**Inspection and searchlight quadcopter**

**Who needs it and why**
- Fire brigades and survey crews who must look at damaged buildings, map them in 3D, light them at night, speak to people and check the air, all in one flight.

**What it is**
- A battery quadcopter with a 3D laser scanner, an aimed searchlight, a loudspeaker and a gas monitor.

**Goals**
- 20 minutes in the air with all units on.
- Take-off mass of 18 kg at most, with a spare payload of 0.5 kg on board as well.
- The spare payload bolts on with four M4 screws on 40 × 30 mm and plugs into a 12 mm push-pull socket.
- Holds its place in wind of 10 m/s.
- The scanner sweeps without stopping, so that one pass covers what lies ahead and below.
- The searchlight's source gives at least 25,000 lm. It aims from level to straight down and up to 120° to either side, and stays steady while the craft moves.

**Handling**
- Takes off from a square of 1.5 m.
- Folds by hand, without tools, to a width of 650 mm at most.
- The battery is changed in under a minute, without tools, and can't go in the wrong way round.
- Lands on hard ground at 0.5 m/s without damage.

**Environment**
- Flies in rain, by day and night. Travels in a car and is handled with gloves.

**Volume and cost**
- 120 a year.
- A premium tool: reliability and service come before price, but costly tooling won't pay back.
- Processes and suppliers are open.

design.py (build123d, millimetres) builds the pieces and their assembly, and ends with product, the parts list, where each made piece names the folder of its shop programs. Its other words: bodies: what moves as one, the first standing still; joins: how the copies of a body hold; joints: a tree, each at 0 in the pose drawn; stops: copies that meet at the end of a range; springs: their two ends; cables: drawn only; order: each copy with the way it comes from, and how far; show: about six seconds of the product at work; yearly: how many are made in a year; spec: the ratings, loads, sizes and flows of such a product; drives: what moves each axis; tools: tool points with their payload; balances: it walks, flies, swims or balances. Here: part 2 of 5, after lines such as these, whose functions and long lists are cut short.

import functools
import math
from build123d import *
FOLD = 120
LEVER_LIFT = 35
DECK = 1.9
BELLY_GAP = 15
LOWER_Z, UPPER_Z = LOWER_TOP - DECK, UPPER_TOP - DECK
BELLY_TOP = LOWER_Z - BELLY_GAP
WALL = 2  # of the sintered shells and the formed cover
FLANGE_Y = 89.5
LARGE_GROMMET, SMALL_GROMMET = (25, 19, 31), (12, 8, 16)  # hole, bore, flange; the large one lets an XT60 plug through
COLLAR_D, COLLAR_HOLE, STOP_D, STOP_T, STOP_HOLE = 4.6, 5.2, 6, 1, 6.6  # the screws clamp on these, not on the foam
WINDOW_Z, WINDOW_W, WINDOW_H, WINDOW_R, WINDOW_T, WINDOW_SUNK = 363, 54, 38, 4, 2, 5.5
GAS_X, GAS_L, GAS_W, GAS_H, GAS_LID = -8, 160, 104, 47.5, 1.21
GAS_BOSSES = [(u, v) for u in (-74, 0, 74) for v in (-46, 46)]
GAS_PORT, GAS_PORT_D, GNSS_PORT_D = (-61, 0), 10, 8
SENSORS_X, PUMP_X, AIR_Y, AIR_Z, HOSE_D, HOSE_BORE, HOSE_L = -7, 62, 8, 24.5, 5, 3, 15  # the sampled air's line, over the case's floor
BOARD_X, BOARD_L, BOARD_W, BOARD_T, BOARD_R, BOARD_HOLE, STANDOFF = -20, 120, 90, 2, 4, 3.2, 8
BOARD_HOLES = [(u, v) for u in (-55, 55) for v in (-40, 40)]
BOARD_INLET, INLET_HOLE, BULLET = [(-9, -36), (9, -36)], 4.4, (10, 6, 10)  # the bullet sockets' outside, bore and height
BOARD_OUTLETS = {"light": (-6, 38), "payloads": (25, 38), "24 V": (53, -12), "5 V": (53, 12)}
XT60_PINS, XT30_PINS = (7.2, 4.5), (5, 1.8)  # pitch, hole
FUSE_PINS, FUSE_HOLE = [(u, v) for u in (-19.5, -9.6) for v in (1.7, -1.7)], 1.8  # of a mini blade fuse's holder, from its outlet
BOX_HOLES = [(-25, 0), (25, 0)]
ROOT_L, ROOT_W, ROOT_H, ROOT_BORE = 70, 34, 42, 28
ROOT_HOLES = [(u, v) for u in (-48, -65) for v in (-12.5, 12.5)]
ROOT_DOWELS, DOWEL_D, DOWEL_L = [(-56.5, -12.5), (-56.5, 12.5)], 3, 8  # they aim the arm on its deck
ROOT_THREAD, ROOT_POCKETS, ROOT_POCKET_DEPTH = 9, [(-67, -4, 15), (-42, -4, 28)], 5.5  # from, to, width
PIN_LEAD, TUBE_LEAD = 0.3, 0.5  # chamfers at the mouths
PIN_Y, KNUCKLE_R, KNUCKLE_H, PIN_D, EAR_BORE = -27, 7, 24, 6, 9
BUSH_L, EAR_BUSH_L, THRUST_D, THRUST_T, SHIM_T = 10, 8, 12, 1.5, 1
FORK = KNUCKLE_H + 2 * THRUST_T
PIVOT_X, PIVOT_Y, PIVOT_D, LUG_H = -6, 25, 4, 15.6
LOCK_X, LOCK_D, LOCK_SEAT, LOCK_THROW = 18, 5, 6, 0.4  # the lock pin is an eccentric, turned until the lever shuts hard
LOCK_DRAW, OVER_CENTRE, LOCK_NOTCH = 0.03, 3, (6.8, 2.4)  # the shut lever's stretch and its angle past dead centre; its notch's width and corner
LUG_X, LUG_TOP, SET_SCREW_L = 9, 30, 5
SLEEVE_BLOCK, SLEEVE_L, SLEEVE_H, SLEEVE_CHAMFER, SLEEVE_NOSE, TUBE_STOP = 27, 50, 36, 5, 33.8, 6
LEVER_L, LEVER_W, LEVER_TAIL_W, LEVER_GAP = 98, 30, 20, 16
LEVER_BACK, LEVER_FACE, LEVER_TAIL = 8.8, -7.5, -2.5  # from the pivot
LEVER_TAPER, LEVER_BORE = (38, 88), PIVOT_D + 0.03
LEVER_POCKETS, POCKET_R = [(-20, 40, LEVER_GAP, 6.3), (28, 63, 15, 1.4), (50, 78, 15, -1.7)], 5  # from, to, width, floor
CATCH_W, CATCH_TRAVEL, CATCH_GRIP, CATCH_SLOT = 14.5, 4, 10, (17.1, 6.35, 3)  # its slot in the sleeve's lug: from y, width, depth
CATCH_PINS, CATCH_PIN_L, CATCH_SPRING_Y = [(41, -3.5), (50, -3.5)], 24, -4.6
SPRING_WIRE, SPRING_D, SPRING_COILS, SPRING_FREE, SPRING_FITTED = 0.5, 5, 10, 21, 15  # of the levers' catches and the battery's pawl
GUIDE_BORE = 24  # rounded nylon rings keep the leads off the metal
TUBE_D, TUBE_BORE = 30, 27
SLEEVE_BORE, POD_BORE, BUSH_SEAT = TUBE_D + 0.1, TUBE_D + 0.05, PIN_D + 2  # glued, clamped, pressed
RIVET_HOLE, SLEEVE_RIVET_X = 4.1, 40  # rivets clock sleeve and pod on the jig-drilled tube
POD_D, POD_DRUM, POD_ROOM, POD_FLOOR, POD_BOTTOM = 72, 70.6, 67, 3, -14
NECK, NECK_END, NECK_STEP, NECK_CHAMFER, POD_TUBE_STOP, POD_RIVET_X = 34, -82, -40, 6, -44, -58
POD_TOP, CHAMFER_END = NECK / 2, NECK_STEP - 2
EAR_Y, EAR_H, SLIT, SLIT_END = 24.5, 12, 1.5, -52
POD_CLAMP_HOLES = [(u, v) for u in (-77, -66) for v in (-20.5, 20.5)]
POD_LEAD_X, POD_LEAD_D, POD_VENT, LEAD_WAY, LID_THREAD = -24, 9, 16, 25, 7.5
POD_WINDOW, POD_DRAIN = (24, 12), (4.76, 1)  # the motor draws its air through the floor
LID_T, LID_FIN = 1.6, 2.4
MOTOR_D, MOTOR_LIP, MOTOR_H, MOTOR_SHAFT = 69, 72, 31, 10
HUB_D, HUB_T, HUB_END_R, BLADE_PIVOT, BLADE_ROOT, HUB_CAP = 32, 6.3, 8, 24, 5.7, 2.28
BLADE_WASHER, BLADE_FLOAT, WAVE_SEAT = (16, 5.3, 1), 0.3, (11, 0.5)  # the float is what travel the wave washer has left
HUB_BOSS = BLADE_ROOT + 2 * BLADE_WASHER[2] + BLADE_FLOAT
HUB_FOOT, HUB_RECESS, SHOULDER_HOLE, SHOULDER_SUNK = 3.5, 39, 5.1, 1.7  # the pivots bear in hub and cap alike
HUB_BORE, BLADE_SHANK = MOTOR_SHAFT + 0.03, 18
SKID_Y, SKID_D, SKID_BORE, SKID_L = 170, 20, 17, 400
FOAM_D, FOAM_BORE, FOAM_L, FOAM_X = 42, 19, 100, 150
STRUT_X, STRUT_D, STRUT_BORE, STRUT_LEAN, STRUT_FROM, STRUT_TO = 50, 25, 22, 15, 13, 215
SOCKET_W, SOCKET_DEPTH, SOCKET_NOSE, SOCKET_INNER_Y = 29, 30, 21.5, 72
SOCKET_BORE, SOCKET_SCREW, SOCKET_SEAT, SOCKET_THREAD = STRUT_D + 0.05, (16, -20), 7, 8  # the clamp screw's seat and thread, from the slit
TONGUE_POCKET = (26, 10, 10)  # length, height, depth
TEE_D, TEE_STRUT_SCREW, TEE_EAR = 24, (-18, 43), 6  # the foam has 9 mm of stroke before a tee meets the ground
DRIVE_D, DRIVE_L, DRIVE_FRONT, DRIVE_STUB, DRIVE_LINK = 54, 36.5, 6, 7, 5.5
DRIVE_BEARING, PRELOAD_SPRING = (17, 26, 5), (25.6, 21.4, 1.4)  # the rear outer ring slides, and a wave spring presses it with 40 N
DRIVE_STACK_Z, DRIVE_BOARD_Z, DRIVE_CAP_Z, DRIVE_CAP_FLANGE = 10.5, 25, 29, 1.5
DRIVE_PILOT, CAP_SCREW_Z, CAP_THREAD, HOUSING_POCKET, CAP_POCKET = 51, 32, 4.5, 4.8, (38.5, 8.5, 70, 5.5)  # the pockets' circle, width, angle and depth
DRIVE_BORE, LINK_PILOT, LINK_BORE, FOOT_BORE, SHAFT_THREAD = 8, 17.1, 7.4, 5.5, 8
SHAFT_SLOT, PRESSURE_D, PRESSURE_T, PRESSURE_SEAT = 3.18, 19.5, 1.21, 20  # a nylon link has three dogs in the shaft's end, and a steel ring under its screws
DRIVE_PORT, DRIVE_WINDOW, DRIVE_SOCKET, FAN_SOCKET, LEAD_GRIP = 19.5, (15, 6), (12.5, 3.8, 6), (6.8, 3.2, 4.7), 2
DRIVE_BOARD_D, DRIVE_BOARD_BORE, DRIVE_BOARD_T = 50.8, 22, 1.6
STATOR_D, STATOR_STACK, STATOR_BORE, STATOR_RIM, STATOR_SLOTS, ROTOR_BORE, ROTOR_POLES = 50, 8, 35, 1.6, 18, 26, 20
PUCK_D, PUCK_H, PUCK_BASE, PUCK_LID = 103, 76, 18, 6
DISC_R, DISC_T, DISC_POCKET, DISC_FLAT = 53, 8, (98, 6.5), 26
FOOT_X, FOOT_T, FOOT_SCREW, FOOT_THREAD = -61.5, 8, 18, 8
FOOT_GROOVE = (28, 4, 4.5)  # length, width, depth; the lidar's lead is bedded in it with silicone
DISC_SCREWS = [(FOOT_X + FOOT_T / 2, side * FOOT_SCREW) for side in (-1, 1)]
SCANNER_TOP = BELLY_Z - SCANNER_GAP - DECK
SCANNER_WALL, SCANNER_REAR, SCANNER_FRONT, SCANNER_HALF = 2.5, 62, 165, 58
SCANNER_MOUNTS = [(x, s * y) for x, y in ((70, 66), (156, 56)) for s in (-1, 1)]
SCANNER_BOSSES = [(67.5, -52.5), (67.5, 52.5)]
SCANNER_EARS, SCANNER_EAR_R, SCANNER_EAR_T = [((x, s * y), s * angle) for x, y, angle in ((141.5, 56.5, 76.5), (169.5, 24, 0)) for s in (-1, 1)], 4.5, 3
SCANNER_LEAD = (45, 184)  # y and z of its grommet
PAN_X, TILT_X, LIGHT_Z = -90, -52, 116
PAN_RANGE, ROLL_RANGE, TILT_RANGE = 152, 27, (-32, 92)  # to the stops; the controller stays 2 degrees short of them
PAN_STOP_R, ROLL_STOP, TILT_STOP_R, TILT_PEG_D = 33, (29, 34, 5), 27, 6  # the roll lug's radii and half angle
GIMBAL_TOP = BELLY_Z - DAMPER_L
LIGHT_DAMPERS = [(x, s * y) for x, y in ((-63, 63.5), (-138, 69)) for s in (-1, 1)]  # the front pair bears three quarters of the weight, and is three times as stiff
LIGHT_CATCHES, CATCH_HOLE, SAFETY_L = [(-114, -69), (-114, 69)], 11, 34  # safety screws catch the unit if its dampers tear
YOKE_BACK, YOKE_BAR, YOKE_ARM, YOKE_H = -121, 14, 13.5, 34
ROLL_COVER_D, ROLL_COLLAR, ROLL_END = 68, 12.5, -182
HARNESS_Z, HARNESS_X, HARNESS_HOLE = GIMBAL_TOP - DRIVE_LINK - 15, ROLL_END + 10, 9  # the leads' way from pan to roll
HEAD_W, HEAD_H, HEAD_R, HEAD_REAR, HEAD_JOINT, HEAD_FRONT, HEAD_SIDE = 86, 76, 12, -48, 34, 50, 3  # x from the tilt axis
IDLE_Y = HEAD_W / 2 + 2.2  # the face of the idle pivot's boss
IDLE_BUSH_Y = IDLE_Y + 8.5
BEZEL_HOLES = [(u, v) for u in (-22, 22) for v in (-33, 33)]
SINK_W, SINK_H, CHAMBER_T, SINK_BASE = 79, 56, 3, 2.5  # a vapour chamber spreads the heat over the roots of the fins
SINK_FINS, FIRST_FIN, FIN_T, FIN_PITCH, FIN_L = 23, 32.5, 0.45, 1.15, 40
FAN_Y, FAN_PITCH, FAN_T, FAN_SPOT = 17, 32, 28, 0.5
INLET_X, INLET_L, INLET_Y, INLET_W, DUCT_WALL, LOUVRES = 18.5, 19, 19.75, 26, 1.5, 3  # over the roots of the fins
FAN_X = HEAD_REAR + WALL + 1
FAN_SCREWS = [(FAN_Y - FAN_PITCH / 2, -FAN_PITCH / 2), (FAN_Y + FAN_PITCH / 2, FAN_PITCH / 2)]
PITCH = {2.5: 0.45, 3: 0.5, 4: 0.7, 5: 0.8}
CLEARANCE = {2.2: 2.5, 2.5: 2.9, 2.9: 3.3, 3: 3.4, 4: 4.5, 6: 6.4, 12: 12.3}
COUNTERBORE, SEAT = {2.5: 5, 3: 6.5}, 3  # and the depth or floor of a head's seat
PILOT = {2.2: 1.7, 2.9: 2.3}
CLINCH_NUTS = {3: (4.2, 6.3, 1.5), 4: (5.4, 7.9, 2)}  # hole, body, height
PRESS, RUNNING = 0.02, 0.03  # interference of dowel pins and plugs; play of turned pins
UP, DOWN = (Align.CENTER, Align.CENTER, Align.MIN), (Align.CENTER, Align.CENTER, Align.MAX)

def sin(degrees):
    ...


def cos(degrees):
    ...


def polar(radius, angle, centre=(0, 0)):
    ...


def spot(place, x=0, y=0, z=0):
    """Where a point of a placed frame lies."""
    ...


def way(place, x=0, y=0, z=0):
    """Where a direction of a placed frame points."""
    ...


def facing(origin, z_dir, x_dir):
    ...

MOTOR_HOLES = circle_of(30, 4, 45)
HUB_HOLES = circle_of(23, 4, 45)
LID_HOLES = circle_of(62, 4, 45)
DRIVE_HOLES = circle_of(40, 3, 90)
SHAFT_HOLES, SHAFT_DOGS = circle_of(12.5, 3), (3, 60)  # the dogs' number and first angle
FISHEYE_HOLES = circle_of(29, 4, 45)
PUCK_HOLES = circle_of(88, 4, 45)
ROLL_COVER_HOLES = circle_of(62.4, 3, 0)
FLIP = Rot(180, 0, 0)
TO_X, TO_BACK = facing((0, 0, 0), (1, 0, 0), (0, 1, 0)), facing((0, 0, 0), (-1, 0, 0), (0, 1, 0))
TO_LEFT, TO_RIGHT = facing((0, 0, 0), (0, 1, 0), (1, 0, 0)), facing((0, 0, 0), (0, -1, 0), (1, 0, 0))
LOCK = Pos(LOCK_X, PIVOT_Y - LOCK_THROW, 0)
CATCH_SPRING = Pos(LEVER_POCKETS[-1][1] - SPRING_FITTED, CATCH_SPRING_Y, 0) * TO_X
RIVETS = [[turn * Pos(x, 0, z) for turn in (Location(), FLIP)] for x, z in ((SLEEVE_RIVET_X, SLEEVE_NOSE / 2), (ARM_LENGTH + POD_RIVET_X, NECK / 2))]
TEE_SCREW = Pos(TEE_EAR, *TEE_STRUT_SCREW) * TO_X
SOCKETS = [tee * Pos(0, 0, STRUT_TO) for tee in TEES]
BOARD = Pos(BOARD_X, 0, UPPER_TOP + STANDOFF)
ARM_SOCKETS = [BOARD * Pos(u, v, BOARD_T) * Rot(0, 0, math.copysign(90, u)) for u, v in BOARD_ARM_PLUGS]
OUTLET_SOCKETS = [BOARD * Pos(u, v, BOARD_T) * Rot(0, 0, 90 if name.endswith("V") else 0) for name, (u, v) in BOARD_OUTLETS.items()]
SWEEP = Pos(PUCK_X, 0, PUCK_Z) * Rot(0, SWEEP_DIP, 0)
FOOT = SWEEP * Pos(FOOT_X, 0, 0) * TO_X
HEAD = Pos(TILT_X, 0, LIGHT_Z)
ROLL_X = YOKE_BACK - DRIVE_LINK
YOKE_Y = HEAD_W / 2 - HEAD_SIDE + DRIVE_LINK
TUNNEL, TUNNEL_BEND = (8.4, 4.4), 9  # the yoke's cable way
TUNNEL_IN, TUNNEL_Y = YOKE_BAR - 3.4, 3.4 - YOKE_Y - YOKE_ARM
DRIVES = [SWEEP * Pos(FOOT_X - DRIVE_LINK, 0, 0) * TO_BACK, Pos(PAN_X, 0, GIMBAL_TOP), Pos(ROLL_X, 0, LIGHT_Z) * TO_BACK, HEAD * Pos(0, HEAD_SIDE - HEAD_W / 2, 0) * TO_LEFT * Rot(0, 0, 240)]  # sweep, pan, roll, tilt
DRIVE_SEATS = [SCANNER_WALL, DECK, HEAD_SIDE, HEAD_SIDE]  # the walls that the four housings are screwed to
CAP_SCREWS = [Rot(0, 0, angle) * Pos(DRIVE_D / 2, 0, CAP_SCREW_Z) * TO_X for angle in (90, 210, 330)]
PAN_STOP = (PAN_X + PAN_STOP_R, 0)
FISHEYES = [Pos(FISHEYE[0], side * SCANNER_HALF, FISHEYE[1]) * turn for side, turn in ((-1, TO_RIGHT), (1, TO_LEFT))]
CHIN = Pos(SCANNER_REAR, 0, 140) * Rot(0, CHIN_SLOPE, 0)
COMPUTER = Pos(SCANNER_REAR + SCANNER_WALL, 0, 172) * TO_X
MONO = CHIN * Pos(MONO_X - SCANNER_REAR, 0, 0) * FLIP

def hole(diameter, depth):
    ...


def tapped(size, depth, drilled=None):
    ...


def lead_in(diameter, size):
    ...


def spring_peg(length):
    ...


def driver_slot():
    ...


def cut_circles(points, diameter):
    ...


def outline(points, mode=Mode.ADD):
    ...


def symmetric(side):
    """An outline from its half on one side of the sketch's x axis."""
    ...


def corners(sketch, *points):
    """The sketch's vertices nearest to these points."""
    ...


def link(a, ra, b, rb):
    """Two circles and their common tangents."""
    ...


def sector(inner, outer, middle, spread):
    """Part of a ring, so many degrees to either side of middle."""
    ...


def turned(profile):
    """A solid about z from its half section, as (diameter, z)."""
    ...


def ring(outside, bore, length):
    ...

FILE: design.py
def make_radar_window():
    with BuildPart() as window:
        with BuildSketch():
            RectangleRounded(WINDOW_W - 0.6, WINDOW_H - 0.6, WINDOW_R - 0.3)
        extrude(amount=WINDOW_T)
    return window.part


def make_gas_case():
    with BuildPart() as case:
        with BuildSketch():
            RectangleRounded(GAS_L, GAS_W, 6)
        extrude(amount=GAS_H)
        with BuildSketch(Plane.XY.offset(WALL)):
            RectangleRounded(GAS_L - 2 * WALL, GAS_W - 2 * WALL, 6 - WALL)
        extrude(amount=GAS_H, mode=Mode.SUBTRACT)
        with Locations(*GAS_BOSSES):
            Cylinder(4.5, GAS_H, align=UP)
            with Locations(Pos(0, 0, -STOP_T) * FLIP, (0, 0, GAS_H + STOP_T)):
                Cylinder(STOP_D / 2, STOP_T, align=DOWN)
                hole(PILOT[2.9], 11)
        with Locations(GAS_PORT):  # a standpipe keeps rain out of the cover
            Cylinder(GAS_PORT_D / 2 + 1.5, 12, align=UP)
            Cylinder(GAS_PORT_D / 2, 12, align=UP, mode=Mode.SUBTRACT)
        with Locations(Pos(GAS_L / 2, AIR_Y, WALL + AIR_Z) * TO_X):  # carries the inlet hose
            Cylinder(4.5, 10)
            Cylinder(HOSE_D / 2 + 0.1, 10, mode=Mode.SUBTRACT)
        with Locations(*[(-GAS_L / 2, 0, z) for z in (WALL + 1, 18, 23, 28, 33)]):  # drain and outlet louvres
            Box(3 * WALL, 50, 2, mode=Mode.SUBTRACT)
    return case.part


def make_gas_lid():
    with BuildPart() as lid:
        with BuildSketch():
            RectangleRounded(GAS_L, GAS_W, 6)
            cut_circles(GAS_BOSSES, CLEARANCE[2.9])
        extrude(amount=GAS_LID)
    return lid.part


def make_power_board():
    with BuildPart() as board:
        with BuildSketch():
            RectangleRounded(BOARD_L, BOARD_W, BOARD_R)
            cut_circles(BOARD_HOLES, BOARD_HOLE)
            cut_circles(BOARD_INLET, INLET_HOLE)
            cut_circles([(x + u, y + v) for x, y in (BOARD_OUTLETS["light"], BOARD_OUTLETS["payloads"]) for u, v in FUSE_PINS], FUSE_HOLE)
            for sockets, (pitch, diameter) in ((ARM_SOCKETS, XT60_PINS), (OUTLET_SOCKETS, XT30_PINS)):
                cut_circles([spot(BOARD.inverse() * socket, side * pitch / 2)[:2] for socket in sockets for side in (-1, 1)], diameter)
        extrude(amount=BOARD_T)
    return board.part


# ---- Arms

def make_arm_root():
    half, lug = ROOT_W / 2, -PIVOT_X
    with BuildPart() as root:
        with BuildSketch(Plane.XY.offset(-ROOT_H / 2)) as plan:
            outline([(-ROOT_L, half), (-ROOT_L, -half), (-KNUCKLE_R, -half), (-KNUCKLE_R, PIN_Y), (0, PIN_Y), (0, half)])
            with Locations((0, PIN_Y)):
                Circle(KNUCKLE_R)
            fillet(corners(plan, (0, PIN_Y + KNUCKLE_R), (-KNUCKLE_R, -half)), 3.4)
        extrude(amount=ROOT_H)
        with Locations((0, -half, 0)):
            Box(40, 30, FORK, align=(Align.CENTER, Align.MAX, Align.CENTER), mode=Mode.SUBTRACT)
        with BuildSketch(Plane.XY.offset(-LUG_H / 2)) as plan:  # the lever's lug
            outline([(-24, half - 2), (0, half - 2), (0, PIVOT_Y), (-2 * lug, PIVOT_Y), (-2 * lug, half), (-24, half)])
            with Locations((PIVOT_X, PIVOT_Y)):
                Circle(lug)
            fillet(corners(plan, (-2 * lug, half)), 6.6)
        extrude(amount=LUG_H)
        with Locations(TO_X, Pos(-ROOT_L, 0, 0) * TO_BACK):
            hole(ROOT_BORE, ROOT_L / 2)
            lead_in(ROOT_BORE, TUBE_LEAD)
        for turn in (Location(), FLIP):
            with BuildSketch(Plane(turn * Pos(0, 0, ROOT_H / 2))):
                for start, end, width in ROOT_POCKETS:
                    with Locations(((start + end) / 2, 0)):
                        RectangleRounded(end - start, width, POCKET_R)
            extrude(amount=-ROOT_POCKET_DEPTH, mode=Mode.SUBTRACT)
            with Locations(*[turn * Pos(u, v, ROOT_H / 2) for u, v in ROOT_DOWELS]):
                hole(DOWEL_D - PRESS, DOWEL_L - DECK)
                hole(DOWEL_D - 0.2, DOWEL_L - DECK + 1)
            with Locations(*[turn * Pos(u, v, ROOT_H / 2) for u, v in ROOT_HOLES]):
                tapped(4, ROOT_THREAD)
        for x, y, diameter, height in ((0, PIN_Y, EAR_BORE, ROOT_H), (PIVOT_X, PIVOT_Y, PIVOT_D - PRESS, LUG_H)):
            with Locations((x, y, height / 2), Pos(x, y, -height / 2) * FLIP):
                hole(diameter, height)
                lead_in(diameter, PIN_LEAD)
    return root.part


STOP_FINGER = polar((-PIN_Y - ROOT_W / 2 - 2) / sin(125), 125 + FOLD, (0, PIN_Y))  # its tip of R2 meets the root at full fold


def make_arm_sleeve():
    half = ROOT_W / 2
    with BuildPart() as sleeve:
        Box(SLEEVE_BLOCK, ROOT_W, SLEEVE_H, align=(Align.MIN, Align.CENTER, Align.CENTER))
        chamfer(sleeve.edges().filter_by(Axis.X), SLEEVE_CHAMFER)
        with Locations(Pos(SLEEVE_BLOCK, 0, 0) * TO_X):
            Cylinder(SLEEVE_NOSE / 2, SLEEVE_L - SLEEVE_BLOCK, align=UP)
        with BuildSketch(Plane.XY.offset(-KNUCKLE_H / 2)) as plan:
            link((0, PIN_Y), KNUCKLE_R, STOP_FINGER, 2)
            tangent = polar(KNUCKLE_R, -55, (0, PIN_Y))
            outline([(0, 1 - half), (0, PIN_Y), tangent, (SLEEVE_BLOCK, tangent[1] + (SLEEVE_BLOCK - tangent[0]) * sin(35) / cos(35)), (SLEEVE_BLOCK, 1 - half)])
            fillet(corners(plan, (0, PIN_Y + KNUCKLE_R)), 3.4)
        extrude(amount=KNUCKLE_H)
        with BuildSketch(Plane.XY.offset(-LUG_H / 2)) as plan:  # the lock pin's lug
            outline([(4, half - 1), (SLEEVE_BLOCK, half - 1), (SLEEVE_BLOCK, LUG_TOP), (LUG_X, LUG_TOP), (LUG_X, half), (4, half)])
            fillet(corners(plan, (SLEEVE_BLOCK, LUG_TOP)), 4)
            fillet(corners(plan, (LUG_X, LUG_TOP)), 2)
            fillet(corners(plan, (LUG_X, half)), 3.4)
        extrude(amount=LUG_H)
        with Locations((SLEEVE_BLOCK, CATCH_SLOT[0], 0)):
            Box(CATCH_SLOT[2], CATCH_SLOT[1], LUG_H, align=(Align.MAX, Align.MIN, Align.CENTER), mode=Mode.SUBTRACT)
        with Locations(LOCK * Pos(LUG_X - LOCK_X, 0, 0) * TO_BACK):
            hole(4, LOCK_X - LUG_X)
        with Locations(*RIVETS[0]):
            hole(RIVET_HOLE, 5)
        with Locations(Pos(SLEEVE_L, 0, 0) * TO_X):
            hole(SLEEVE_BORE, SLEEVE_L - TUBE_STOP)
            hole(ROOT_BORE, SLEEVE_L)
            lead_in(SLEEVE_BORE, TUBE_LEAD)
        for x, y, diameter, height in ((0, PIN_Y, BUSH_SEAT, KNUCKLE_H), (LOCK_X, PIVOT_Y - LOCK_THROW, LOCK_SEAT, LUG_H)):
            with Locations((x, y, height / 2), Pos(x, y, -height / 2) * FLIP):
                hole(diameter, height)
                lead_in(diameter, PIN_LEAD)
    return sleeve.part


LEVER_NOTCH = Pos(LOCK_X - PIVOT_X, 0) * Rot(0, 0, -OVER_CENTRE) * Pos(LOCK_D / 2 - LOCK_DRAW, LOCK_D / 2)  # its hooked flank and its floor bear on the lock pin
LEVER_HEEL = polar(11, 180 + math.degrees(math.asin((PIVOT_Y - ROOT_W / 2) / 11)) - LEVER_LIFT)  # meets the root when the lever is lifted


def make_lock_lever():
    """Origin on its pivot."""
    start, end = LEVER_TAPER
    with BuildPart() as lever:
        with BuildSketch(Plane.XY.offset(-LEVER_W / 2)) as plan:
            outline([LEVER_HEEL, (-2, LEVER_FACE), (LEVER_L, LEVER_FACE), (LEVER_L, LEVER_TAIL), (end, LEVER_TAIL), (start, LEVER_BACK), (LEVER_HEEL[0], LEVER_BACK)])
            fillet(corners(plan, (LEVER_HEEL[0], LEVER_BACK)), 8)
            fillet(corners(plan, (end, LEVER_TAIL)), 10)
            fillet(corners(plan, (-2, LEVER_FACE)), 6)
            with Locations(LEVER_NOTCH):
                RectangleRounded(LOCK_NOTCH[0], 20, LOCK_NOTCH[1], align=Align.MAX, mode=Mode.SUBTRACT)
            fillet(corners(plan, (LEVER_NOTCH.position.X, LEVER_FACE)), 2)
        extrude(amount=LEVER_W)
        with BuildSketch(Plane.XZ):
            side = [(-20, LEVER_W / 2), (start, LEVER_W / 2), (end, LEVER_TAIL_W / 2), (LEVER_L, LEVER_TAIL_W / 2)]
            symmetric(side)
        extrude(amount=20, both=True, mode=Mode.INTERSECT)
        for x0, x1, width, floor in LEVER_POCKETS:
            with BuildSketch(Plane.XZ.offset(-floor)):
                with Locations(((x0 + x1) / 2, 0)):
                    RectangleRounded(x1 - x0, width, POCKET_R)
            extrude(amount=20, mode=Mode.SUBTRACT)
        Cylinder(LEVER_BORE / 2, LEVER_W, mode=Mode.SUBTRACT)
        with Locations(*CATCH_PINS):
            Cylinder((DOWEL_D - PRESS) / 2, LEVER_W, mode=Mode.SUBTRACT)
    return lever.part


def make_lever_catch():
    """A bolt that springs into the sleeve's lug as the lever shuts, and is drawn back by the lever's tip; origin on the lever's pivot."""
    tip, under, seat = SLEEVE_BLOCK - CATCH_SLOT[2] - PIVOT_X + 0.3, LEVER_FACE + 0.1, CATCH_SPRING.position.X
    nose, back, tail = sum(CATCH_SLOT[:2]) - PIVOT_Y - 0.3, LEVER_POCKETS[1][3] - 0.3, LEVER_POCKETS[2][3] - 0.3
    strip, sole, grip, end = LEVER_FACE - 0.3, TUBE_D / 2 - PIVOT_Y + 0.4, LEVER_L + 0.3, LEVER_L + CATCH_GRIP
    step, heel = CATCH_PINS[1][0] + 4, SLEEVE_L - PIVOT_X + 1
    with BuildPart() as catch:
        with BuildSketch() as plan:
            outline([(tip, nose), (tip, nose - 0.8), (tip + 3.3, under), (heel, under), (heel + 2, sole), (end, sole), (end, LEVER_TAIL - 2), (grip + 3, LEVER_TAIL + 2.5),
                     (grip, LEVER_TAIL + 2.5), (grip, strip), (seat, strip), (seat, tail), (step, tail), (step, back), (tip + 3.5, back), (tip + 3.5, nose)])
            fillet(corners(plan, (end, LEVER_TAIL - 2), (grip + 3, LEVER_TAIL + 2.5), (end, sole)), 2)
            with Locations(*[(x - CATCH_TRAVEL / 2, y) for x, y in CATCH_PINS]):
                SlotOverall(DOWEL_D + CATCH_TRAVEL, DOWEL_D + 0.4, mode=Mode.SUBTRACT)
        extrude(amount=CATCH_W / 2, both=True)
        with Locations(CATCH_SPRING):
            spring_peg(9)
    return catch.part


def make_latch_spring():
    return ring(SPRING_D, SPRING_D - 2 * SPRING_WIRE, SPRING_FITTED)


def make_lock_pin():
    """Its ends stand off the axis of its middle, and one has a slot for a screwdriver."""
    with BuildPart() as pin:
        Cylinder((LOCK_SEAT - RUNNING) / 2, LUG_H)
        with Locations((0, LOCK_THROW)):
            Cylinder(LOCK_D / 2, LEVER_W)
        with Locations((0, 0, LEVER_W / 2)):
            driver_slot()
    return pin.part


def make_lead_guide():
    with BuildPart() as guide:
        add(ring(ROOT_BORE - 0.2, GUIDE_BORE, TUBE_STOP))
        fillet(guide.edges().filter_by(GeomType.CIRCLE).sort_by(SortBy.RADIUS)[:2], 1.6)
    return guide.part


PIN_SHANK, PIN_HEAD, PIN_EDGE, PIN_THREAD, PIN_RELIEF = PIN_D - RUNNING, EAR_BORE - RUNNING, 0.5, 5, (3.9, 1.3)
PIN_TOP, PIN_SHOULDER, PIN_STEP, PIN_END = ROOT_H / 2 + 2, KNUCKLE_H / 2 + SHIM_T, -ROOT_H / 2 - 1.1, -ROOT_H / 2 - 9


def make_hinge_pin():
    """Its head runs in the upper ear, and its nut draws the head's shoulder down on the knuckle."""
    neck, relief = PIN_RELIEF
    with BuildPart() as pin:
        add(turned([(0, PIN_END), (PIN_THREAD - 2 * PIN_EDGE, PIN_END), (PIN_THREAD, PIN_END + PIN_EDGE), (PIN_THREAD, PIN_STEP - relief), (neck, PIN_STEP - relief), (neck, PIN_STEP),
                    (PIN_SHANK, PIN_STEP), (PIN_SHANK, PIN_SHOULDER), (PIN_HEAD, PIN_SHOULDER), (PIN_HEAD, PIN_TOP - PIN_EDGE), (PIN_HEAD - 2 * PIN_EDGE, PIN_TOP), (0, PIN_TOP)]))
        with Locations((0, 0, PIN_TOP)):
            driver_slot()
    return pin.part


def make_motor_pod():
    half, inner = NECK / 2, POD_ROOM / 2
    with BuildPart() as pod:
        for diameter, top in ((POD_DRUM, POD_TOP), (POD_D, -EAR_H / 2)):  # the drum, and the band round its foot
            with BuildSketch(Plane.XY.offset(POD_BOTTOM)) as plan:
                Circle(diameter / 2)
                Rectangle(-NECK_END, NECK, align=(Align.MAX, Align.CENTER))
                x = -math.sqrt((diameter / 2) ** 2 - half ** 2)
                fillet(corners(plan, (x, half), (x, -half)), 6.6)
            extrude(amount=top - POD_BOTTOM)
        with Locations(((NECK_END + NECK_STEP) / 2, 0, 0)):
            Box(NECK_STEP - NECK_END, NECK, NECK)
        for turn in (Location(), FLIP):  # stopped chamfers along the neck
            for side in (-1, 1):
                with Locations(turn * Pos(CHAMFER_END, side * half, half - NECK_CHAMFER)):
                    Cone(0, NECK_CHAMFER + 1, NECK_CHAMFER + 1, align=UP, mode=Mode.SUBTRACT)
                with BuildSketch(Plane(turn * Pos(CHAMFER_END, side * half, half - NECK_CHAMFER) * TO_X)):
                    outline([(0, 0), (NECK_CHAMFER + 1, NECK_CHAMFER + 1), (-NECK_CHAMFER - 1, NECK_CHAMFER + 1)])
                extrude(amount=NECK_END, mode=Mode.SUBTRACT)
        with BuildSketch(Plane.XY.offset(-EAR_H / 2)) as plan:  # clamp ears
            side = [(NECK_END, EAR_Y), (-62, EAR_Y), (SLIT_END - 2, half), (NECK_STEP - 4, half)]
            symmetric(side)
            fillet(corners(plan, *[(x, s * y) for x, y in side[:2] for s in (-1, 1)]), 3)
            fillet(corners(plan, (SLIT_END - 2, half), (SLIT_END - 2, -half)), 7)
        extrude(amount=EAR_H)
        with BuildSketch(Plane.XY.offset(POD_BOTTOM)) as room:
            Circle(inner)
            cut_circles(LID_HOLES, 7.4)
            fillet([v for v in room.vertices() if abs(math.hypot(v.X, v.Y) - inner) < 0.01 and abs(v.Y) > 1], POCKET_R)
        extrude(amount=POD_TOP - POD_FLOOR - POD_BOTTOM, mode=Mode.SUBTRACT)
        with Locations(Pos(NECK_END, 0, 0) * TO_BACK):
            hole(POD_BORE, POD_TUBE_STOP - NECK_END)  # for a 30 mm carbon tube
            hole(LEAD_WAY, -NECK_END - 30)
            lead_in(POD_BORE, TUBE_LEAD)
        with Locations((SLIT_END, 0, 0)):
            Box(60, 60, SLIT, align=(Align.MAX, Align.CENTER, Align.CENTER), mode=Mode.SUBTRACT)
        with Locations(*[(u, v, EAR_H / 2) for u, v in POD_CLAMP_HOLES]):
            hole(CLEARANCE[3], EAR_H / 2)
            hole(3, EAR_H)
        with Locations((0, 0, POD_TOP)):
            with Locations(*MOTOR_HOLES):
                hole(CLEARANCE[4], POD_FLOOR)
            hole(POD_VENT, POD_FLOOR)
        with BuildSketch(Plane.XY.offset(POD_TOP)):
            with PolarLocations(-POD_LEAD_X, 4):
                SlotOverall(*POD_WINDOW, rotation=90)
        extrude(amount=-POD_FLOOR, mode=Mode.SUBTRACT)
        with Locations((inner, 0, POD_BOTTOM)):
            Box(10, *POD_DRAIN, align=UP, mode=Mode.SUBTRACT)
        with Locations((POD_RIVET_X, 0)):
            Cylinder(RIVET_HOLE / 2, NECK, mode=Mode.SUBTRACT)
        with Locations(*[Pos(u, v, POD_BOTTOM) * FLIP for u, v in LID_HOLES]):
            tapped(3, LID_THREAD)
    return pod.part


def make_pod_lid():
    """The speed controller's heat sink; z points out of the pod."""
    with BuildPart() as lid:
        Cylinder(POD_D / 2, LID_T, align=UP)
        with BuildSketch(Plane.XY.offset(LID_T)):
            with Locations(*[(0, 7.5 * k) for k in range(-2, 3)]):
                Rectangle(POD_D, 2)
            Circle(POD_D / 2 - 1, mode=Mode.INTERSECT)
        extrude(amount=LID_FIN)
        with Locations(*[(u, v, LID_T) for u, v in LID_HOLES]):
            hole(CLEARANCE[3], LID_T)
    return lid.part


def hub_outline():
    for side in (-1, 1):
        link((0, 0), HUB_D / 2, (side * BLADE_PIVOT, 0), HUB_END_R)


def make_prop_hub():
    with BuildPart() as hub:
        with BuildSketch():
            hub_outline()
        extrude(amount=HUB_T)
        with BuildSketch():
            hub_outline()
            Circle(HUB_RECESS / 2, mode=Mode.SUBTRACT)
        extrude(amount=-HUB_FOOT)
        with BuildSketch():
            hub_outline()
            Rectangle(2 * BLADE_PIVOT - BLADE_SHANK - 0.2, 2 * HUB_D, mode=Mode.INTERSECT)  # stops the folded blades
        extrude(amount=HUB_T + HUB_BOSS)
        with Locations((0, 0, HUB_T + HUB_BOSS)):
            hole(HUB_BORE, HUB_T + HUB_BOSS)
            with Locations(*HUB_HOLES):
                hole(CLEARANCE[3], HUB_T + HUB_BOSS)
        with Locations(FLIP):
            lead_in(HUB_BORE, PIN_LEAD)
        with Locations((-BLADE_PIVOT, 0, HUB_T), (BLADE_PIVOT, 0, HUB_T)):
            hole(*WAVE_SEAT)
            hole(SHOULDER_HOLE, SHOULDER_SUNK)
            hole(4, HUB_T + HUB_FOOT)
    return hub.part


def make_hub_cap():
    with BuildPart() as cap:
        with BuildSketch():
            hub_outline()
            cut_circles(HUB_HOLES, CLEARANCE[3])
            cut_circles([(-BLADE_PIVOT, 0), (BLADE_PIVOT, 0)], SHOULDER_HOLE)
            cut_circles([(0, 0)], MOTOR_SHAFT)
        extrude(amount=HUB_CAP)
    return cap.part


# ---- Landing gear

def socket_point(y, z):
    """A point of the left side's front view, in the socket's own y and z."""
    return spot(SOCKETS[3].inverse(), STRUT_X, y, z)[1:]


TONGUE_MIDDLE = socket_point(SOCKET_INNER_Y - 2 + TONGUE_POCKET[0] / 2, BELLY_TOP + BELLY_GAP / 2)


def make_strut_socket():
    """z runs up the strut from its end, y outward; the tongue lies between belly plate and lower deck."""
    half, tip = SOCKET_W / 2, SOCKET_INNER_Y - 4.5
    under, over = socket_point(tip, BELLY_TOP), socket_point(tip, LOWER_Z)
    slope = sin(STRUT_LEAN) / cos(STRUT_LEAN)
    throat, brow = ((y, z0 - slope * (y - y0)) for y, (y0, z0) in ((-half, under), (SOCKET_NOSE, over)))
    with BuildPart() as socket:
        with BuildSketch(Plane.YZ.offset(-half)) as side:
            outline([under, throat, (-half, -SOCKET_DEPTH), (SOCKET_NOSE, -SOCKET_DEPTH), brow, over])
            fillet(corners(side, throat), 6.6)
        extrude(amount=SOCKET_W)
        with BuildSketch(Plane.XY.offset(-SOCKET_DEPTH)) as plan:
            outline([(-half, -70), (half, -70), (half, SOCKET_NOSE), (-half, SOCKET_NOSE)])
            fillet(corners(plan, (half, SOCKET_NOSE), (-half, SOCKET_NOSE)), 12)
        extrude(amount=80, mode=Mode.INTERSECT)
        with Locations(Pos(0, 0, -SOCKET_DEPTH) * FLIP):
            hole(SOCKET_BORE, SOCKET_DEPTH)  # for a 25 mm carbon tube
            hole(STRUT_BORE, 60)
            lead_in(SOCKET_BORE, TUBE_LEAD)
        for side in (-1, 1):
            with BuildSketch(Plane.YZ.offset(side * half)):
                with Locations(TONGUE_MIDDLE):
                    SlotOverall(*TONGUE_POCKET[:2], rotation=-STRUT_LEAN)
            extrude(amount=-side * TONGUE_POCKET[2], mode=Mode.SUBTRACT)
        Box(SLIT, 30, 80, align=(Align.CENTER, Align.MIN, Align.CENTER), mode=Mode.SUBTRACT)
        with Locations(Pos(half, *SOCKET_SCREW) * TO_X):
            hole(COUNTERBORE[3], half - SOCKET_SEAT)
            hole(CLEARANCE[3], half)
            hole(3, half + SOCKET_THREAD)
            hole(3 - PITCH[3], SOCKET_W)
        with Locations(*[SOCKETS[3].inverse() * Pos(STRUT_X, y, LOWER_Z) for y in (SOCKET_INNER_Y, FLANGE_Y)]):
            hole(CLEARANCE[4], BELLY_GAP)
    return socket.part


def make_skid_tee():
    """x along the skid, z up the strut, y outward."""
    with BuildPart() as tee:
        Cylinder(TEE_D / 2, 42, rotation=(0, 90, 0))
        add(turned([(0, 0), (22, 0), (30, 14), (30, 51), (28, 52), (0, 52)]))
        with BuildSketch(Plane.XZ):
            outline([(-21, 6), (21, 6), (21, 13), (14, 30), (-14, 30), (-21, 13)])
        extrude(amount=4, both=True)
        with Locations((0, TEE_STRUT_SCREW[0] + 1.5, TEE_STRUT_SCREW[1])):
            Box(2 * TEE_EAR, 11, 2 * TEE_EAR)
        Cylinder((SKID_D + 0.1) / 2, 42, rotation=(0, 90, 0), mode=Mode.SUBTRACT)
        with Locations((0, 0, 52)):
            hole(STRUT_D + 0.1, 52 - STRUT_FROM)
            lead_in(STRUT_D + 0.1, 0.6)
        with Locations(Pos(21, 0, 0) * TO_X, Pos(-21, 0, 0) * TO_BACK):
            lead_in(SKID_D + 0.1, 0.6)
        with Locations((0, 0, 22)):
            Box(1.2, 30, 40, align=(Align.CENTER, Align.MAX, Align.MIN), mode=Mode.SUBTRACT)
        with Locations(TEE_SCREW):
            hole(CLEARANCE[3], TEE_EAR)
        with Locations(TEE_SCREW * Pos(0, 0, -2 * TEE_EAR) * FLIP):
            hole(4, TEE_EAR)
    return tee.part


def make_foam_sleeve():
    """Stretched over the skid."""
    return ring(FOAM_D, FOAM_BORE, FOAM_L)


# ---- Direct-drive unit

BEARING_BORE, BEARING_D, BEARING_W = DRIVE_BEARING
BEARING_SEAT, JOURNAL = BEARING_D - 0.01, BEARING_BORE + 0.01  # for bearings 6803
DRIVE_HOUSING_L = DRIVE_L - DRIVE_CAP_FLANGE
CAP_SEAT, CAP_SPIGOT, CAP_FLOOR = BEARING_D + RUNNING, DRIVE_PILOT - 0.05, DRIVE_CAP_Z + BEARING_W + PRELOAD_SPRING[2]
SHAFT_END = DRIVE_CAP_Z + BEARING_W
ROTOR_Z = DRIVE_STACK_Z - 2
HOUSING_INSIDE = [(DRIVE_PILOT + 0.6, DRIVE_HOUSING_L), (DRIVE_PILOT, DRIVE_HOUSING_L - 0.3), (DRIVE_PILOT, DRIVE_BOARD_Z),
                  (STATOR_D + 0.05, DRIVE_BOARD_Z), (STATOR_D + 0.05, DRIVE_STACK_Z), (48, DRIVE_STACK_Z), (48, DRIVE_FRONT), (BEARING_D + 0.6, DRIVE_FRONT),
                  (BEARING_SEAT, DRIVE_FRONT - 0.3), (BEARING_SEAT, DRIVE_FRONT - BEARING_W), (23, DRIVE_FRONT - BEARING_W), (23, 0)]
SHAFT_FRONT = [(BEARING_BORE - 1, -DRIVE_STUB), (JOURNAL, 0.5 - DRIVE_STUB), (JOURNAL, DRIVE_FRONT), (19.5, DRIVE_FRONT), (19.5, ROTOR_Z - 1.5), (29, ROTOR_Z - 1.5)]
SHAFT_REAR = [(29, ROTOR_Z), (ROTOR_BORE - 0.03, ROTOR_Z), (ROTOR_BORE - 0.03, ROTOR_Z + 11.5), (ROTOR_BORE - 1, ROTOR_Z + 12), (19.5, ROTOR_Z + 12), (19.5, DRIVE_CAP_Z),
              (JOURNAL, DRIVE_CAP_Z), (JOURNAL, SHAFT_END - 0.5), (BEARING_BORE - 1, SHAFT_END)]
CAP_INSIDE = [(CAP_SEAT + 0.6, DRIVE_CAP_Z), (CAP_SEAT, DRIVE_CAP_Z + 0.3), (CAP_SEAT, CAP_FLOOR), (21, CAP_FLOOR), (21, DRIVE_L)]
CAP_OUTSIDE = [(CAP_SPIGOT - 1, DRIVE_CAP_Z), (CAP_SPIGOT, DRIVE_CAP_Z + 0.5), (CAP_SPIGOT, DRIVE_HOUSING_L), (DRIVE_D, DRIVE_HOUSING_L), (DRIVE_D, DRIVE_L)]


def make_drive_housing():
    with BuildPart() as housing:
        add(turned([(DRIVE_D - 0.8, 0), (DRIVE_D, 0.4), (DRIVE_D, DRIVE_HOUSING_L), *HOUSING_INSIDE]))
        extrude(drive_pockets(), HOUSING_POCKET, (0, 0, 1), mode=Mode.SUBTRACT)
        with Locations(*[Pos(u, v) * FLIP for u, v in DRIVE_HOLES]):
            hole(3, DRIVE_FRONT)
        with Locations(*CAP_SCREWS):
            hole(CLEARANCE[2.5], 3)
    return housing.part


def shaft_dogs(width, mode):
    """In the frame of a drive unit: three radial bars between the screws in the shaft's end."""
    with Locations((0, 0, -DRIVE_STUB)):
        with PolarLocations(DRIVE_BORE / 2 - 0.5, *SHAFT_DOGS):
            Box(6, width, DRIVE_STUB - DRIVE_LINK, align=(Align.MIN, Align.CENTER, Align.MIN), mode=mode)


def make_drive_shaft():
    with BuildPart() as shaft:
        add(turned([(DRIVE_BORE, -DRIVE_STUB), *SHAFT_FRONT, *SHAFT_REAR, (DRIVE_BORE, SHAFT_END)]))
        with Locations(*[Pos(u, v, -DRIVE_STUB) * FLIP for u, v in SHAFT_HOLES]):
            tapped(2.5, SHAFT_THREAD)
        shaft_dogs(SHAFT_SLOT, Mode.SUBTRACT)
    return shaft.part


def drive_pockets():
    """They lighten the housing's front and the cap, between the screws."""
    circle, width, angle, _ = CAP_POCKET
    with BuildSketch(mode=Mode.PRIVATE) as pockets:
        for middle in (30, 150, 270):
            with BuildLine(mode=Mode.PRIVATE) as arc:
                CenterArc((0, 0), circle / 2, middle - angle / 2, angle)
            SlotArc(arc.wire(), width)
    return pockets.sketch


def cap_windows():
    with BuildSketch(mode=Mode.PRIVATE) as windows:
        with PolarLocations(DRIVE_PORT, 2):
            RectangleRounded(*DRIVE_WINDOW, 2.5, rotation=90)
    return windows.sketch


def make_drive_cap():
    """It is pushed straight into the housing, and the board's two sockets stand in its windows."""
    with BuildPart() as cap:
        add(turned([*CAP_OUTSIDE, *reversed(CAP_INSIDE)]))
        for sketch, depth in ((drive_pockets(), CAP_POCKET[3]), (cap_windows(), DRIVE_L)):
            extrude(Pos(0, 0, DRIVE_CAP_Z) * sketch, depth, (0, 0, 1), mode=Mode.SUBTRACT)
        with Locations(*[screw * Pos(0, 0, (CAP_SPIGOT - DRIVE_D) / 2) for screw in CAP_SCREWS]):
            tapped(2.5, CAP_THREAD)
    return cap.part


def make_pressure_ring():
    """Spreads the three screws' force on a nylon link."""
    with BuildPart() as plate:
        with BuildSketch():
            Circle(PRESSURE_D / 2)
            Circle(DRIVE_BORE / 2, mode=Mode.SUBTRACT)  # wider than the link's bore, so the leads bear on nylon
            cut_circles(SHAFT_HOLES, 2.7)
        extrude(amount=PRESSURE_T)
    return plate.part


def make_drive_board():
    with BuildPart() as board:
        with BuildSketch():
            Circle(DRIVE_BOARD_D / 2)
            Circle(DRIVE_BOARD_BORE / 2, mode=Mode.SUBTRACT)
        extrude(amount=DRIVE_BOARD_T)
    return board.part


def housing_seat(wall):
    """In the frame of a drive unit: the holes in the wall that its housing is screwed to."""
    hole(BEARING_BORE + 4, wall)
    with Locations(*DRIVE_HOLES):
        hole(CLEARANCE[3], wall)


def shaft_seat(thickness, bore):
    """In the frame of a drive unit: pilot, cable way and screw holes of the link that its shaft turns."""
    with Locations((0, 0, -DRIVE_LINK)):
        hole(LINK_PILOT, DRIVE_STUB - DRIVE_LINK)
        hole(bore, thickness)
        with Locations(*SHAFT_HOLES):
            hole(CLEARANCE[2.5], thickness)


def nylon_seat(thickness):
    """A shaft's seat with dogs, and with room for the pressure ring."""
    shaft_seat(thickness, LINK_BORE)
    shaft_dogs(SHAFT_SLOT - 0.1, Mode.ADD)
    with Locations((0, 0, -DRIVE_LINK)):
        hole(DRIVE_BORE + 0.3, DRIVE_STUB - DRIVE_LINK)
    with Locations((0, 0, -DRIVE_STUB - SEAT)):
        hole(PRESSURE_SEAT, thickness + DRIVE_LINK - DRIVE_STUB - SEAT)

# ---- Scanner

def scanner_body(inset):
    """A block less its facets; each is a point on it and the way that it faces."""
    drive_face = DRIVES[0] * Pos(0, 0, -SCANNER_WALL)
    ahead = Vector(way(SWEEP, 1))
    facets = [(drive_face.position, ahead), (CHIN.position, way(CHIN, 0, 0, -1))]
    for side in (-1, 1):
        across = Vector(0, side, 0)
        facets += [(drive_face.position + across * 36, ahead + across), ((106, side * SCANNER_HALF, SCANNER_TOP), (0.24, side, 0.08)),
                   (CHIN.position + across * (SCANNER_HALF - 8), Vector(way(CHIN, 0, 0, -1)) + across)]
    with BuildPart() as body:
        with Locations(((SCANNER_REAR + SCANNER_FRONT) / 2, 0, SCANNER_TOP)):
            Box(SCANNER_FRONT - SCANNER_REAR - 2 * inset, 2 * (SCANNER_HALF - inset), 100, align=DOWN)
        for point, normal in facets:
            normal = Vector(normal).normalized()
            split(bisect_by=Plane(Vector(point) - normal * inset, z_dir=normal), keep=Keep.BOTTOM)
    return body.part


def scanner_ears(diameter):
    for point, angle in SCANNER_EARS:
        link(point, SCANNER_EAR_R, polar(-9, angle, point), SCANNER_EAR_R + 2)
    cut_circles([point for point, _ in SCANNER_EARS], diameter)


def make_scanner_shell():
    with BuildPart() as shell:
        add(scanner_body(0))
        with BuildSketch(Plane.XY.offset(SCANNER_TOP)):
            scanner_ears(CLEARANCE[3])
        extrude(amount=-SCANNER_EAR_T)
        add(scanner_body(SCANNER_WALL), mode=Mode.SUBTRACT)
        with Locations(*[(x, y, SCANNER_TOP) for x, y in SCANNER_BOSSES]):
            Cylinder(3.7, 12, align=DOWN)
            hole(PILOT[2.9], 10)
        with Locations(DRIVES[0]):
            housing_seat(SCANNER_WALL)
        with Locations(*FISHEYES):
            hole(22.2, SCANNER_WALL)
            with Locations(*FISHEYE_HOLES):
                Cylinder(2.6, 6.5, align=DOWN)
                hole(PILOT[2.2], 6.5)
        with Locations(Pos(SCANNER_REAR, *SCANNER_LEAD) * TO_BACK):
            hole(SMALL_GROMMET[0], SCANNER_WALL)
            hole(SMALL_GROMMET[2] + 1, SCANNER_WALL - WALL)
        with Locations(MONO):
            hole(12.2, SCANNER_WALL)
        with Locations(*[COMPUTER * Pos(u, v) for u, v in BOX_HOLES]):
            hole(CLEARANCE[3], SCANNER_WALL)
    return shell.part


def make_scanner_plate():
    side = [(SCANNER_REAR, SCANNER_HALF), (106, SCANNER_HALF), (SCANNER_FRONT, 44)]
    with BuildPart() as plate:
        with BuildSketch() as plan:
            symmetric(side)
            fillet(plan.vertices(), 1)
            for right, left in zip(SCANNER_MOUNTS[::2], SCANNER_MOUNTS[1::2]):
                link(right, 7, left, 7)
            scanner_ears(CLINCH_NUTS[3][0])
            cut_circles(SCANNER_MOUNTS, CLEARANCE[4])
            cut_circles(SCANNER_BOSSES, CLEARANCE[2.9])
        extrude(amount=DECK)
    return plate.part


def make_puck_disc():
    """In the puck's frame: the puck stands on z = 0."""
    with BuildPart() as disc:
        with BuildSketch():
            for side in (-1, 1):
                link((0, 0), DISC_R, (FOOT_X + 2, side * (DISC_FLAT - 2)), 2)
            outline([(FOOT_X, 2 - DISC_FLAT), (0, 2 - DISC_FLAT), (0, DISC_FLAT - 2), (FOOT_X, DISC_FLAT - 2)])
        extrude(amount=-DISC_T)
        with BuildSketch() as pocket:
            Circle(DISC_POCKET[0] / 2)
            cut_circles(PUCK_HOLES, 11)
            fillet([v for v in pocket.vertices() if abs(math.hypot(v.X, v.Y) - DISC_POCKET[0] / 2) < 0.01 and abs(v.Y) > 1], 7)
        extrude(amount=-DISC_POCKET[1], mode=Mode.SUBTRACT)
        with Locations(*[Pos(u, v, -DISC_T) * FLIP for u, v in PUCK_HOLES + DISC_SCREWS]):
            hole(CLEARANCE[3], DISC_T)
            hole(COUNTERBORE[3], SEAT)
    return disc.part


def make_puck_foot():
    """z runs out along the sweep axis, x along the puck's axis."""
    edge = -PUCK_H / 2
    with BuildPart() as foot:
        with BuildSketch():
            for side in (-1, 1):
                link((0, 0), 15, (edge + 12, side * (DISC_FLAT - 2)), 2)
            outline([(edge, -DISC_FLAT), (edge + 12, -DISC_FLAT), (edge + 12, 2 - DISC_FLAT), (0, 0), (edge + 12, DISC_FLAT - 2), (edge + 12, DISC_FLAT), (edge, DISC_FLAT)])
        extrude(amount=FOOT_T)
        with Locations(FOOT.inverse() * DRIVES[0]):
            shaft_seat(FOOT_T, FOOT_BORE)
            with Locations(*[(u, v, -DRIVE_STUB - SEAT) for u, v in SHAFT_HOLES]):
                hole(COUNTERBORE[2.5], FOOT_T)
        with BuildSketch(Plane.XY.offset(FOOT_T)):  # cable groove
            SlotCenterPoint((-FOOT_GROOVE[0] / 2, 0), (0, 0), FOOT_GROOVE[1])
        extrude(amount=-FOOT_GROOVE[2], mode=Mode.SUBTRACT)
        with Locations(*[facing((edge, side * FOOT_SCREW, FOOT_T / 2), (-1, 0, 0), (0, 1, 0)) for side in (-1, 1)]):
            tapped(3, FOOT_THREAD)
    return foot.part


# ---- Searchlight

def make_gimbal_plate():
    with BuildPart() as plate:
        with BuildSketch():
            for point in LIGHT_DAMPERS + LIGHT_CATCHES:
                link((PAN_X, 0), 32, point, 10)
            link((PAN_X, 0), 32, PAN_STOP, 6)
            cut_circles(LIGHT_CATCHES, CATCH_HOLE)
            cut_circles(LIGHT_DAMPERS, CLEARANCE[4])
            cut_circles([PAN_STOP], CLEARANCE[3])
        extrude(amount=DECK)
        with Locations((PAN_X, 0, DECK)):
            housing_seat(DECK)
    return plate.part


def make_pan_arm():
    top, thick, width = GIMBAL_TOP - DRIVE_LINK, 8, 44
    front, rear = ROLL_X + DRIVE_SEATS[2], ROLL_X - ROLL_COLLAR
    with BuildPart() as arm:
        with BuildSketch(Plane.XZ) as side:
            outline([(PAN_X, top), (rear, top), (rear, LIGHT_Z), (front, LIGHT_Z), (front, top - thick), (PAN_X, top - thick)])
            fillet(corners(side, (rear, top)), 16)
            fillet(corners(side, (front, top - thick)), 10)
        extrude(amount=width / 2, both=True)
        with Locations((PAN_X, 0, top)):
            Cylinder(width / 2, thick, align=DOWN)
        with Locations(DRIVES[2] * Pos(0, 0, -DRIVE_SEATS[2])):
            Cylinder(ROLL_COVER_D / 2, front - rear, align=UP)
        with Locations(DRIVES[2]):
            Cylinder(DRIVE_D / 2 + 0.2, ROLL_COLLAR, align=UP, mode=Mode.SUBTRACT)
            housing_seat(DRIVE_SEATS[2])
            with Locations(*[(u, v, ROLL_COLLAR) for u, v in ROLL_COVER_HOLES]):
                hole(PILOT[2.2], 8)
        with Locations(DRIVES[1]):
            nylon_seat(thick)
        with BuildSketch(Plane((PAN_X, 0, top))):  # either end of this lug meets the stop screw's head
            sector(PAN_STOP_R - 4, PAN_STOP_R + 4, 180, 180 - PAN_RANGE - math.degrees(math.asin(SOCKET_HEADS[3][0] / 2 / PAN_STOP_R)))
        extrude(amount=3, both=True)
        with BuildSketch(Plane.YZ.shift_origin((0, 0, LIGHT_Z)).offset(front)):  # the yoke's lug runs in this notch
            sector(ROLL_STOP[0] - 0.5, ROLL_STOP[1] + 1, 0, ROLL_RANGE + ROLL_STOP[2])
        extrude(amount=-DRIVE_SEATS[2], mode=Mode.SUBTRACT)
        with Locations(Pos(front + 10, 0, HARNESS_Z) * TO_X):  # cable way
            hole(HARNESS_HOLE, 30)
    return arm.part


def roll_dome(inset):
    with BuildPart() as dome:
        with Locations((0, 0, ROLL_COLLAR)):
            Cylinder(ROLL_COVER_D / 2 - inset, ROLL_X - ROLL_END - ROLL_COLLAR - inset, align=UP)
        fillet(dome.edges().group_by(Axis.Z)[-1], 14 - inset)
    return dome.part


def make_roll_cover():
    """In the roll drive's frame."""
    length = ROLL_X - ROLL_END
    with BuildPart() as cover:
        add(roll_dome(0))
        add(roll_dome(WALL), mode=Mode.SUBTRACT)
        with Locations(*[(u, v, ROLL_COLLAR) for u, v in ROLL_COVER_HOLES]):
            Cylinder(4.2, length - ROLL_COLLAR, align=UP)
            Cylinder(CLEARANCE[2.2] / 2, 3, align=UP, mode=Mode.SUBTRACT)
            with Locations((0, 0, 3)):  # flutes that let the driver in
                Cylinder(3, length, align=UP, mode=Mode.SUBTRACT)
        add(roll_dome(0), mode=Mode.INTERSECT)
        with Locations(Pos(0, -ROLL_COVER_D / 2, ROLL_X - HARNESS_X) * Rot(90, 0, 0)):  # cable way, shut with silicone
            Cylinder(HARNESS_HOLE / 2, 14, mode=Mode.SUBTRACT)
    return cover.part


def make_yoke():
    """Origin on the tilt axis."""
    back, outer = YOKE_BACK - TILT_X, YOKE_Y + YOKE_ARM
    with BuildPart() as yoke:
        with BuildSketch(Plane.XY.offset(-YOKE_H / 2)) as plan:
            outline([(0, outer), (back, outer), (back, -outer), (0, -outer), (0, -YOKE_Y), (back + YOKE_BAR, -YOKE_Y), (back + YOKE_BAR, YOKE_Y), (0, YOKE_Y)])
            fillet(corners(plan, (back, outer), (back, -outer)), 16)
            fillet(corners(plan, (back + YOKE_BAR, YOKE_Y), (back + YOKE_BAR, -YOKE_Y)), 5)
        extrude(amount=YOKE_H)
        fillet([e for e in yoke.edges() if abs(abs(e.center().Z) - YOKE_H / 2) < 0.01 and (abs(e.center().Y) > YOKE_Y + 6 and e.center().X < -1 or e.center().X < back + 1)], 7)
        with Locations(Pos(0, YOKE_Y, 0) * TO_LEFT, Pos(0, -YOKE_Y, 0) * TO_RIGHT):
            add(turned([(0, 0), (42, 0), (42, YOKE_ARM - 1), (38, YOKE_ARM + 1), (0, YOKE_ARM + 1)]))
        for drive, thickness in ((DRIVES[2], YOKE_BAR), (DRIVES[3], YOKE_ARM + 1)):
            with Locations(HEAD.inverse() * drive):
                nylon_seat(thickness)
        with BuildSketch(Plane.YZ.offset(back)):  # the roll stop's lug
            sector(*ROLL_STOP[:2], 0, ROLL_STOP[2])
        extrude(amount=0.5 - DRIVE_LINK)
        with BuildLine() as tunnel:  # cable way
            FilletPolyline((back + TUNNEL_IN, 0), (back + TUNNEL_IN, TUNNEL_Y), (0, TUNNEL_Y), radius=TUNNEL_BEND)
        with BuildSketch(Plane.XZ):
            with Locations((back + TUNNEL_IN, 0)):
                SlotOverall(*TUNNEL, rotation=90)
        sweep(path=tunnel.wire(), mode=Mode.SUBTRACT)
        with Locations(Pos(0, outer + 1, 0) * TO_LEFT):  # the idle pivot
            hole(12, outer + 1 - IDLE_BUSH_Y)
            hole(7, YOKE_ARM + 1)
        with Locations((-6, YOKE_Y, 0)):  # lets the pivot's boss slide in
            Box(30, 4, 12, align=(Align.MIN, Align.CENTER, Align.CENTER), mode=Mode.SUBTRACT)
    return yoke.part


def head_body(wall, side):
    with BuildPart() as body:
        with BuildSketch(Plane.XZ) as profile:
            outline([(HEAD_REAR + wall, wall - HEAD_H / 2), (HEAD_JOINT, wall - HEAD_H / 2), (HEAD_JOINT, HEAD_H / 2 - wall), (HEAD_REAR + wall, HEAD_H / 2 - wall)])
            fillet(profile.vertices().group_by(Axis.X)[0], 17 - wall)
        extrude(amount=HEAD_W / 2 - side, both=True)
        fillet([e for e in body.edges() if abs(e.center().Y) > 1 and e.center().X < HEAD_JOINT - 1], HEAD_R - side - 2)
    return body.part


def make_lamp_shell():
    """Origin on the tilt axis."""
    with BuildPart() as shell:
        add(head_body(0, 0))
        add(head_body(WALL, HEAD_SIDE), mode=Mode.SUBTRACT)
        with Locations(HEAD.inverse() * DRIVES[3]):
            housing_seat(HEAD_SIDE)
        for turn in (1, -1):  # two ducts lead the air into the fins' roots, and their lips keep it between them
            with Locations(Pos(0, INLET_Y, turn * (SINK_H / 2 + 0.3)) * (Location() if turn > 0 else FLIP)):
                height, mouth = (HEAD_H - SINK_H) / 2 - 1, INLET_X - INLET_L / 2
                with Locations((INLET_X, 0)):
                    Box(INLET_L + 2 * DUCT_WALL, INLET_W + 2 * DUCT_WALL, height - 1, align=UP)
                    Box(INLET_L, INLET_W, height + 1, align=UP, mode=Mode.SUBTRACT)
                with Locations(*[Pos(mouth + INLET_L * (k + 0.5) / LOUVRES, 0, height - 2.6) * Rot(0, 45, 0) for k in range(LOUVRES)]):
                    Box(8, INLET_W + DUCT_WALL, 1)
                with Locations((mouth, 0)):
                    Box(FIN_L - INLET_L, INLET_W + 2 * DUCT_WALL, DUCT_WALL, align=(Align.MAX, Align.CENTER, Align.MIN))
        with Locations(*[Pos(HEAD_JOINT, y, z) * TO_X for y, z in BEZEL_HOLES]):
            Cylinder(3.5, 12, align=DOWN)
            hole(PILOT[2.9], 10)
        with Locations(Pos(0, IDLE_Y, 0) * TO_LEFT):
            Cylinder(5.5, 8, align=DOWN)
            hole(5, 8)
        meets = 180 - math.degrees(math.asin((YOKE_H + TILT_PEG_D) / 2 / TILT_STOP_R))
        with BuildSketch(Plane.XZ.offset(1 - HEAD_W / 2)):  # two pegs meet the yoke's arm at the ends of the tilt
            with Locations(polar(TILT_STOP_R, TILT_RANGE[0] + meets), polar(TILT_STOP_R, TILT_RANGE[1] - meets)):
                Circle(TILT_PEG_D / 2)
        extrude(amount=-8)
        with Locations((HEAD_REAR + 1, FAN_Y - 2, 0)):  # the fan's seat
            Box(FAN_X - HEAD_REAR - 1, 40, 40, align=(Align.MIN, Align.CENTER, Align.CENTER))
        with BuildSketch(Plane.YZ.offset(HEAD_REAR)):  # air outlet
            with Locations((FAN_Y, 0)):
                Circle(18.5)
                with GridLocations(0, 12.8, 1, 2):
                    Rectangle(40, 1.6, mode=Mode.SUBTRACT)
        extrude(amount=FAN_X - HEAD_REAR, mode=Mode.SUBTRACT)
        with Locations(*[Pos(HEAD_REAR, y, z) * TO_BACK for y, z in FAN_SCREWS]):
            hole(CLEARANCE[3], FAN_X - HEAD_REAR)
            hole(6.2, FAN_SPOT)
    return shell.part
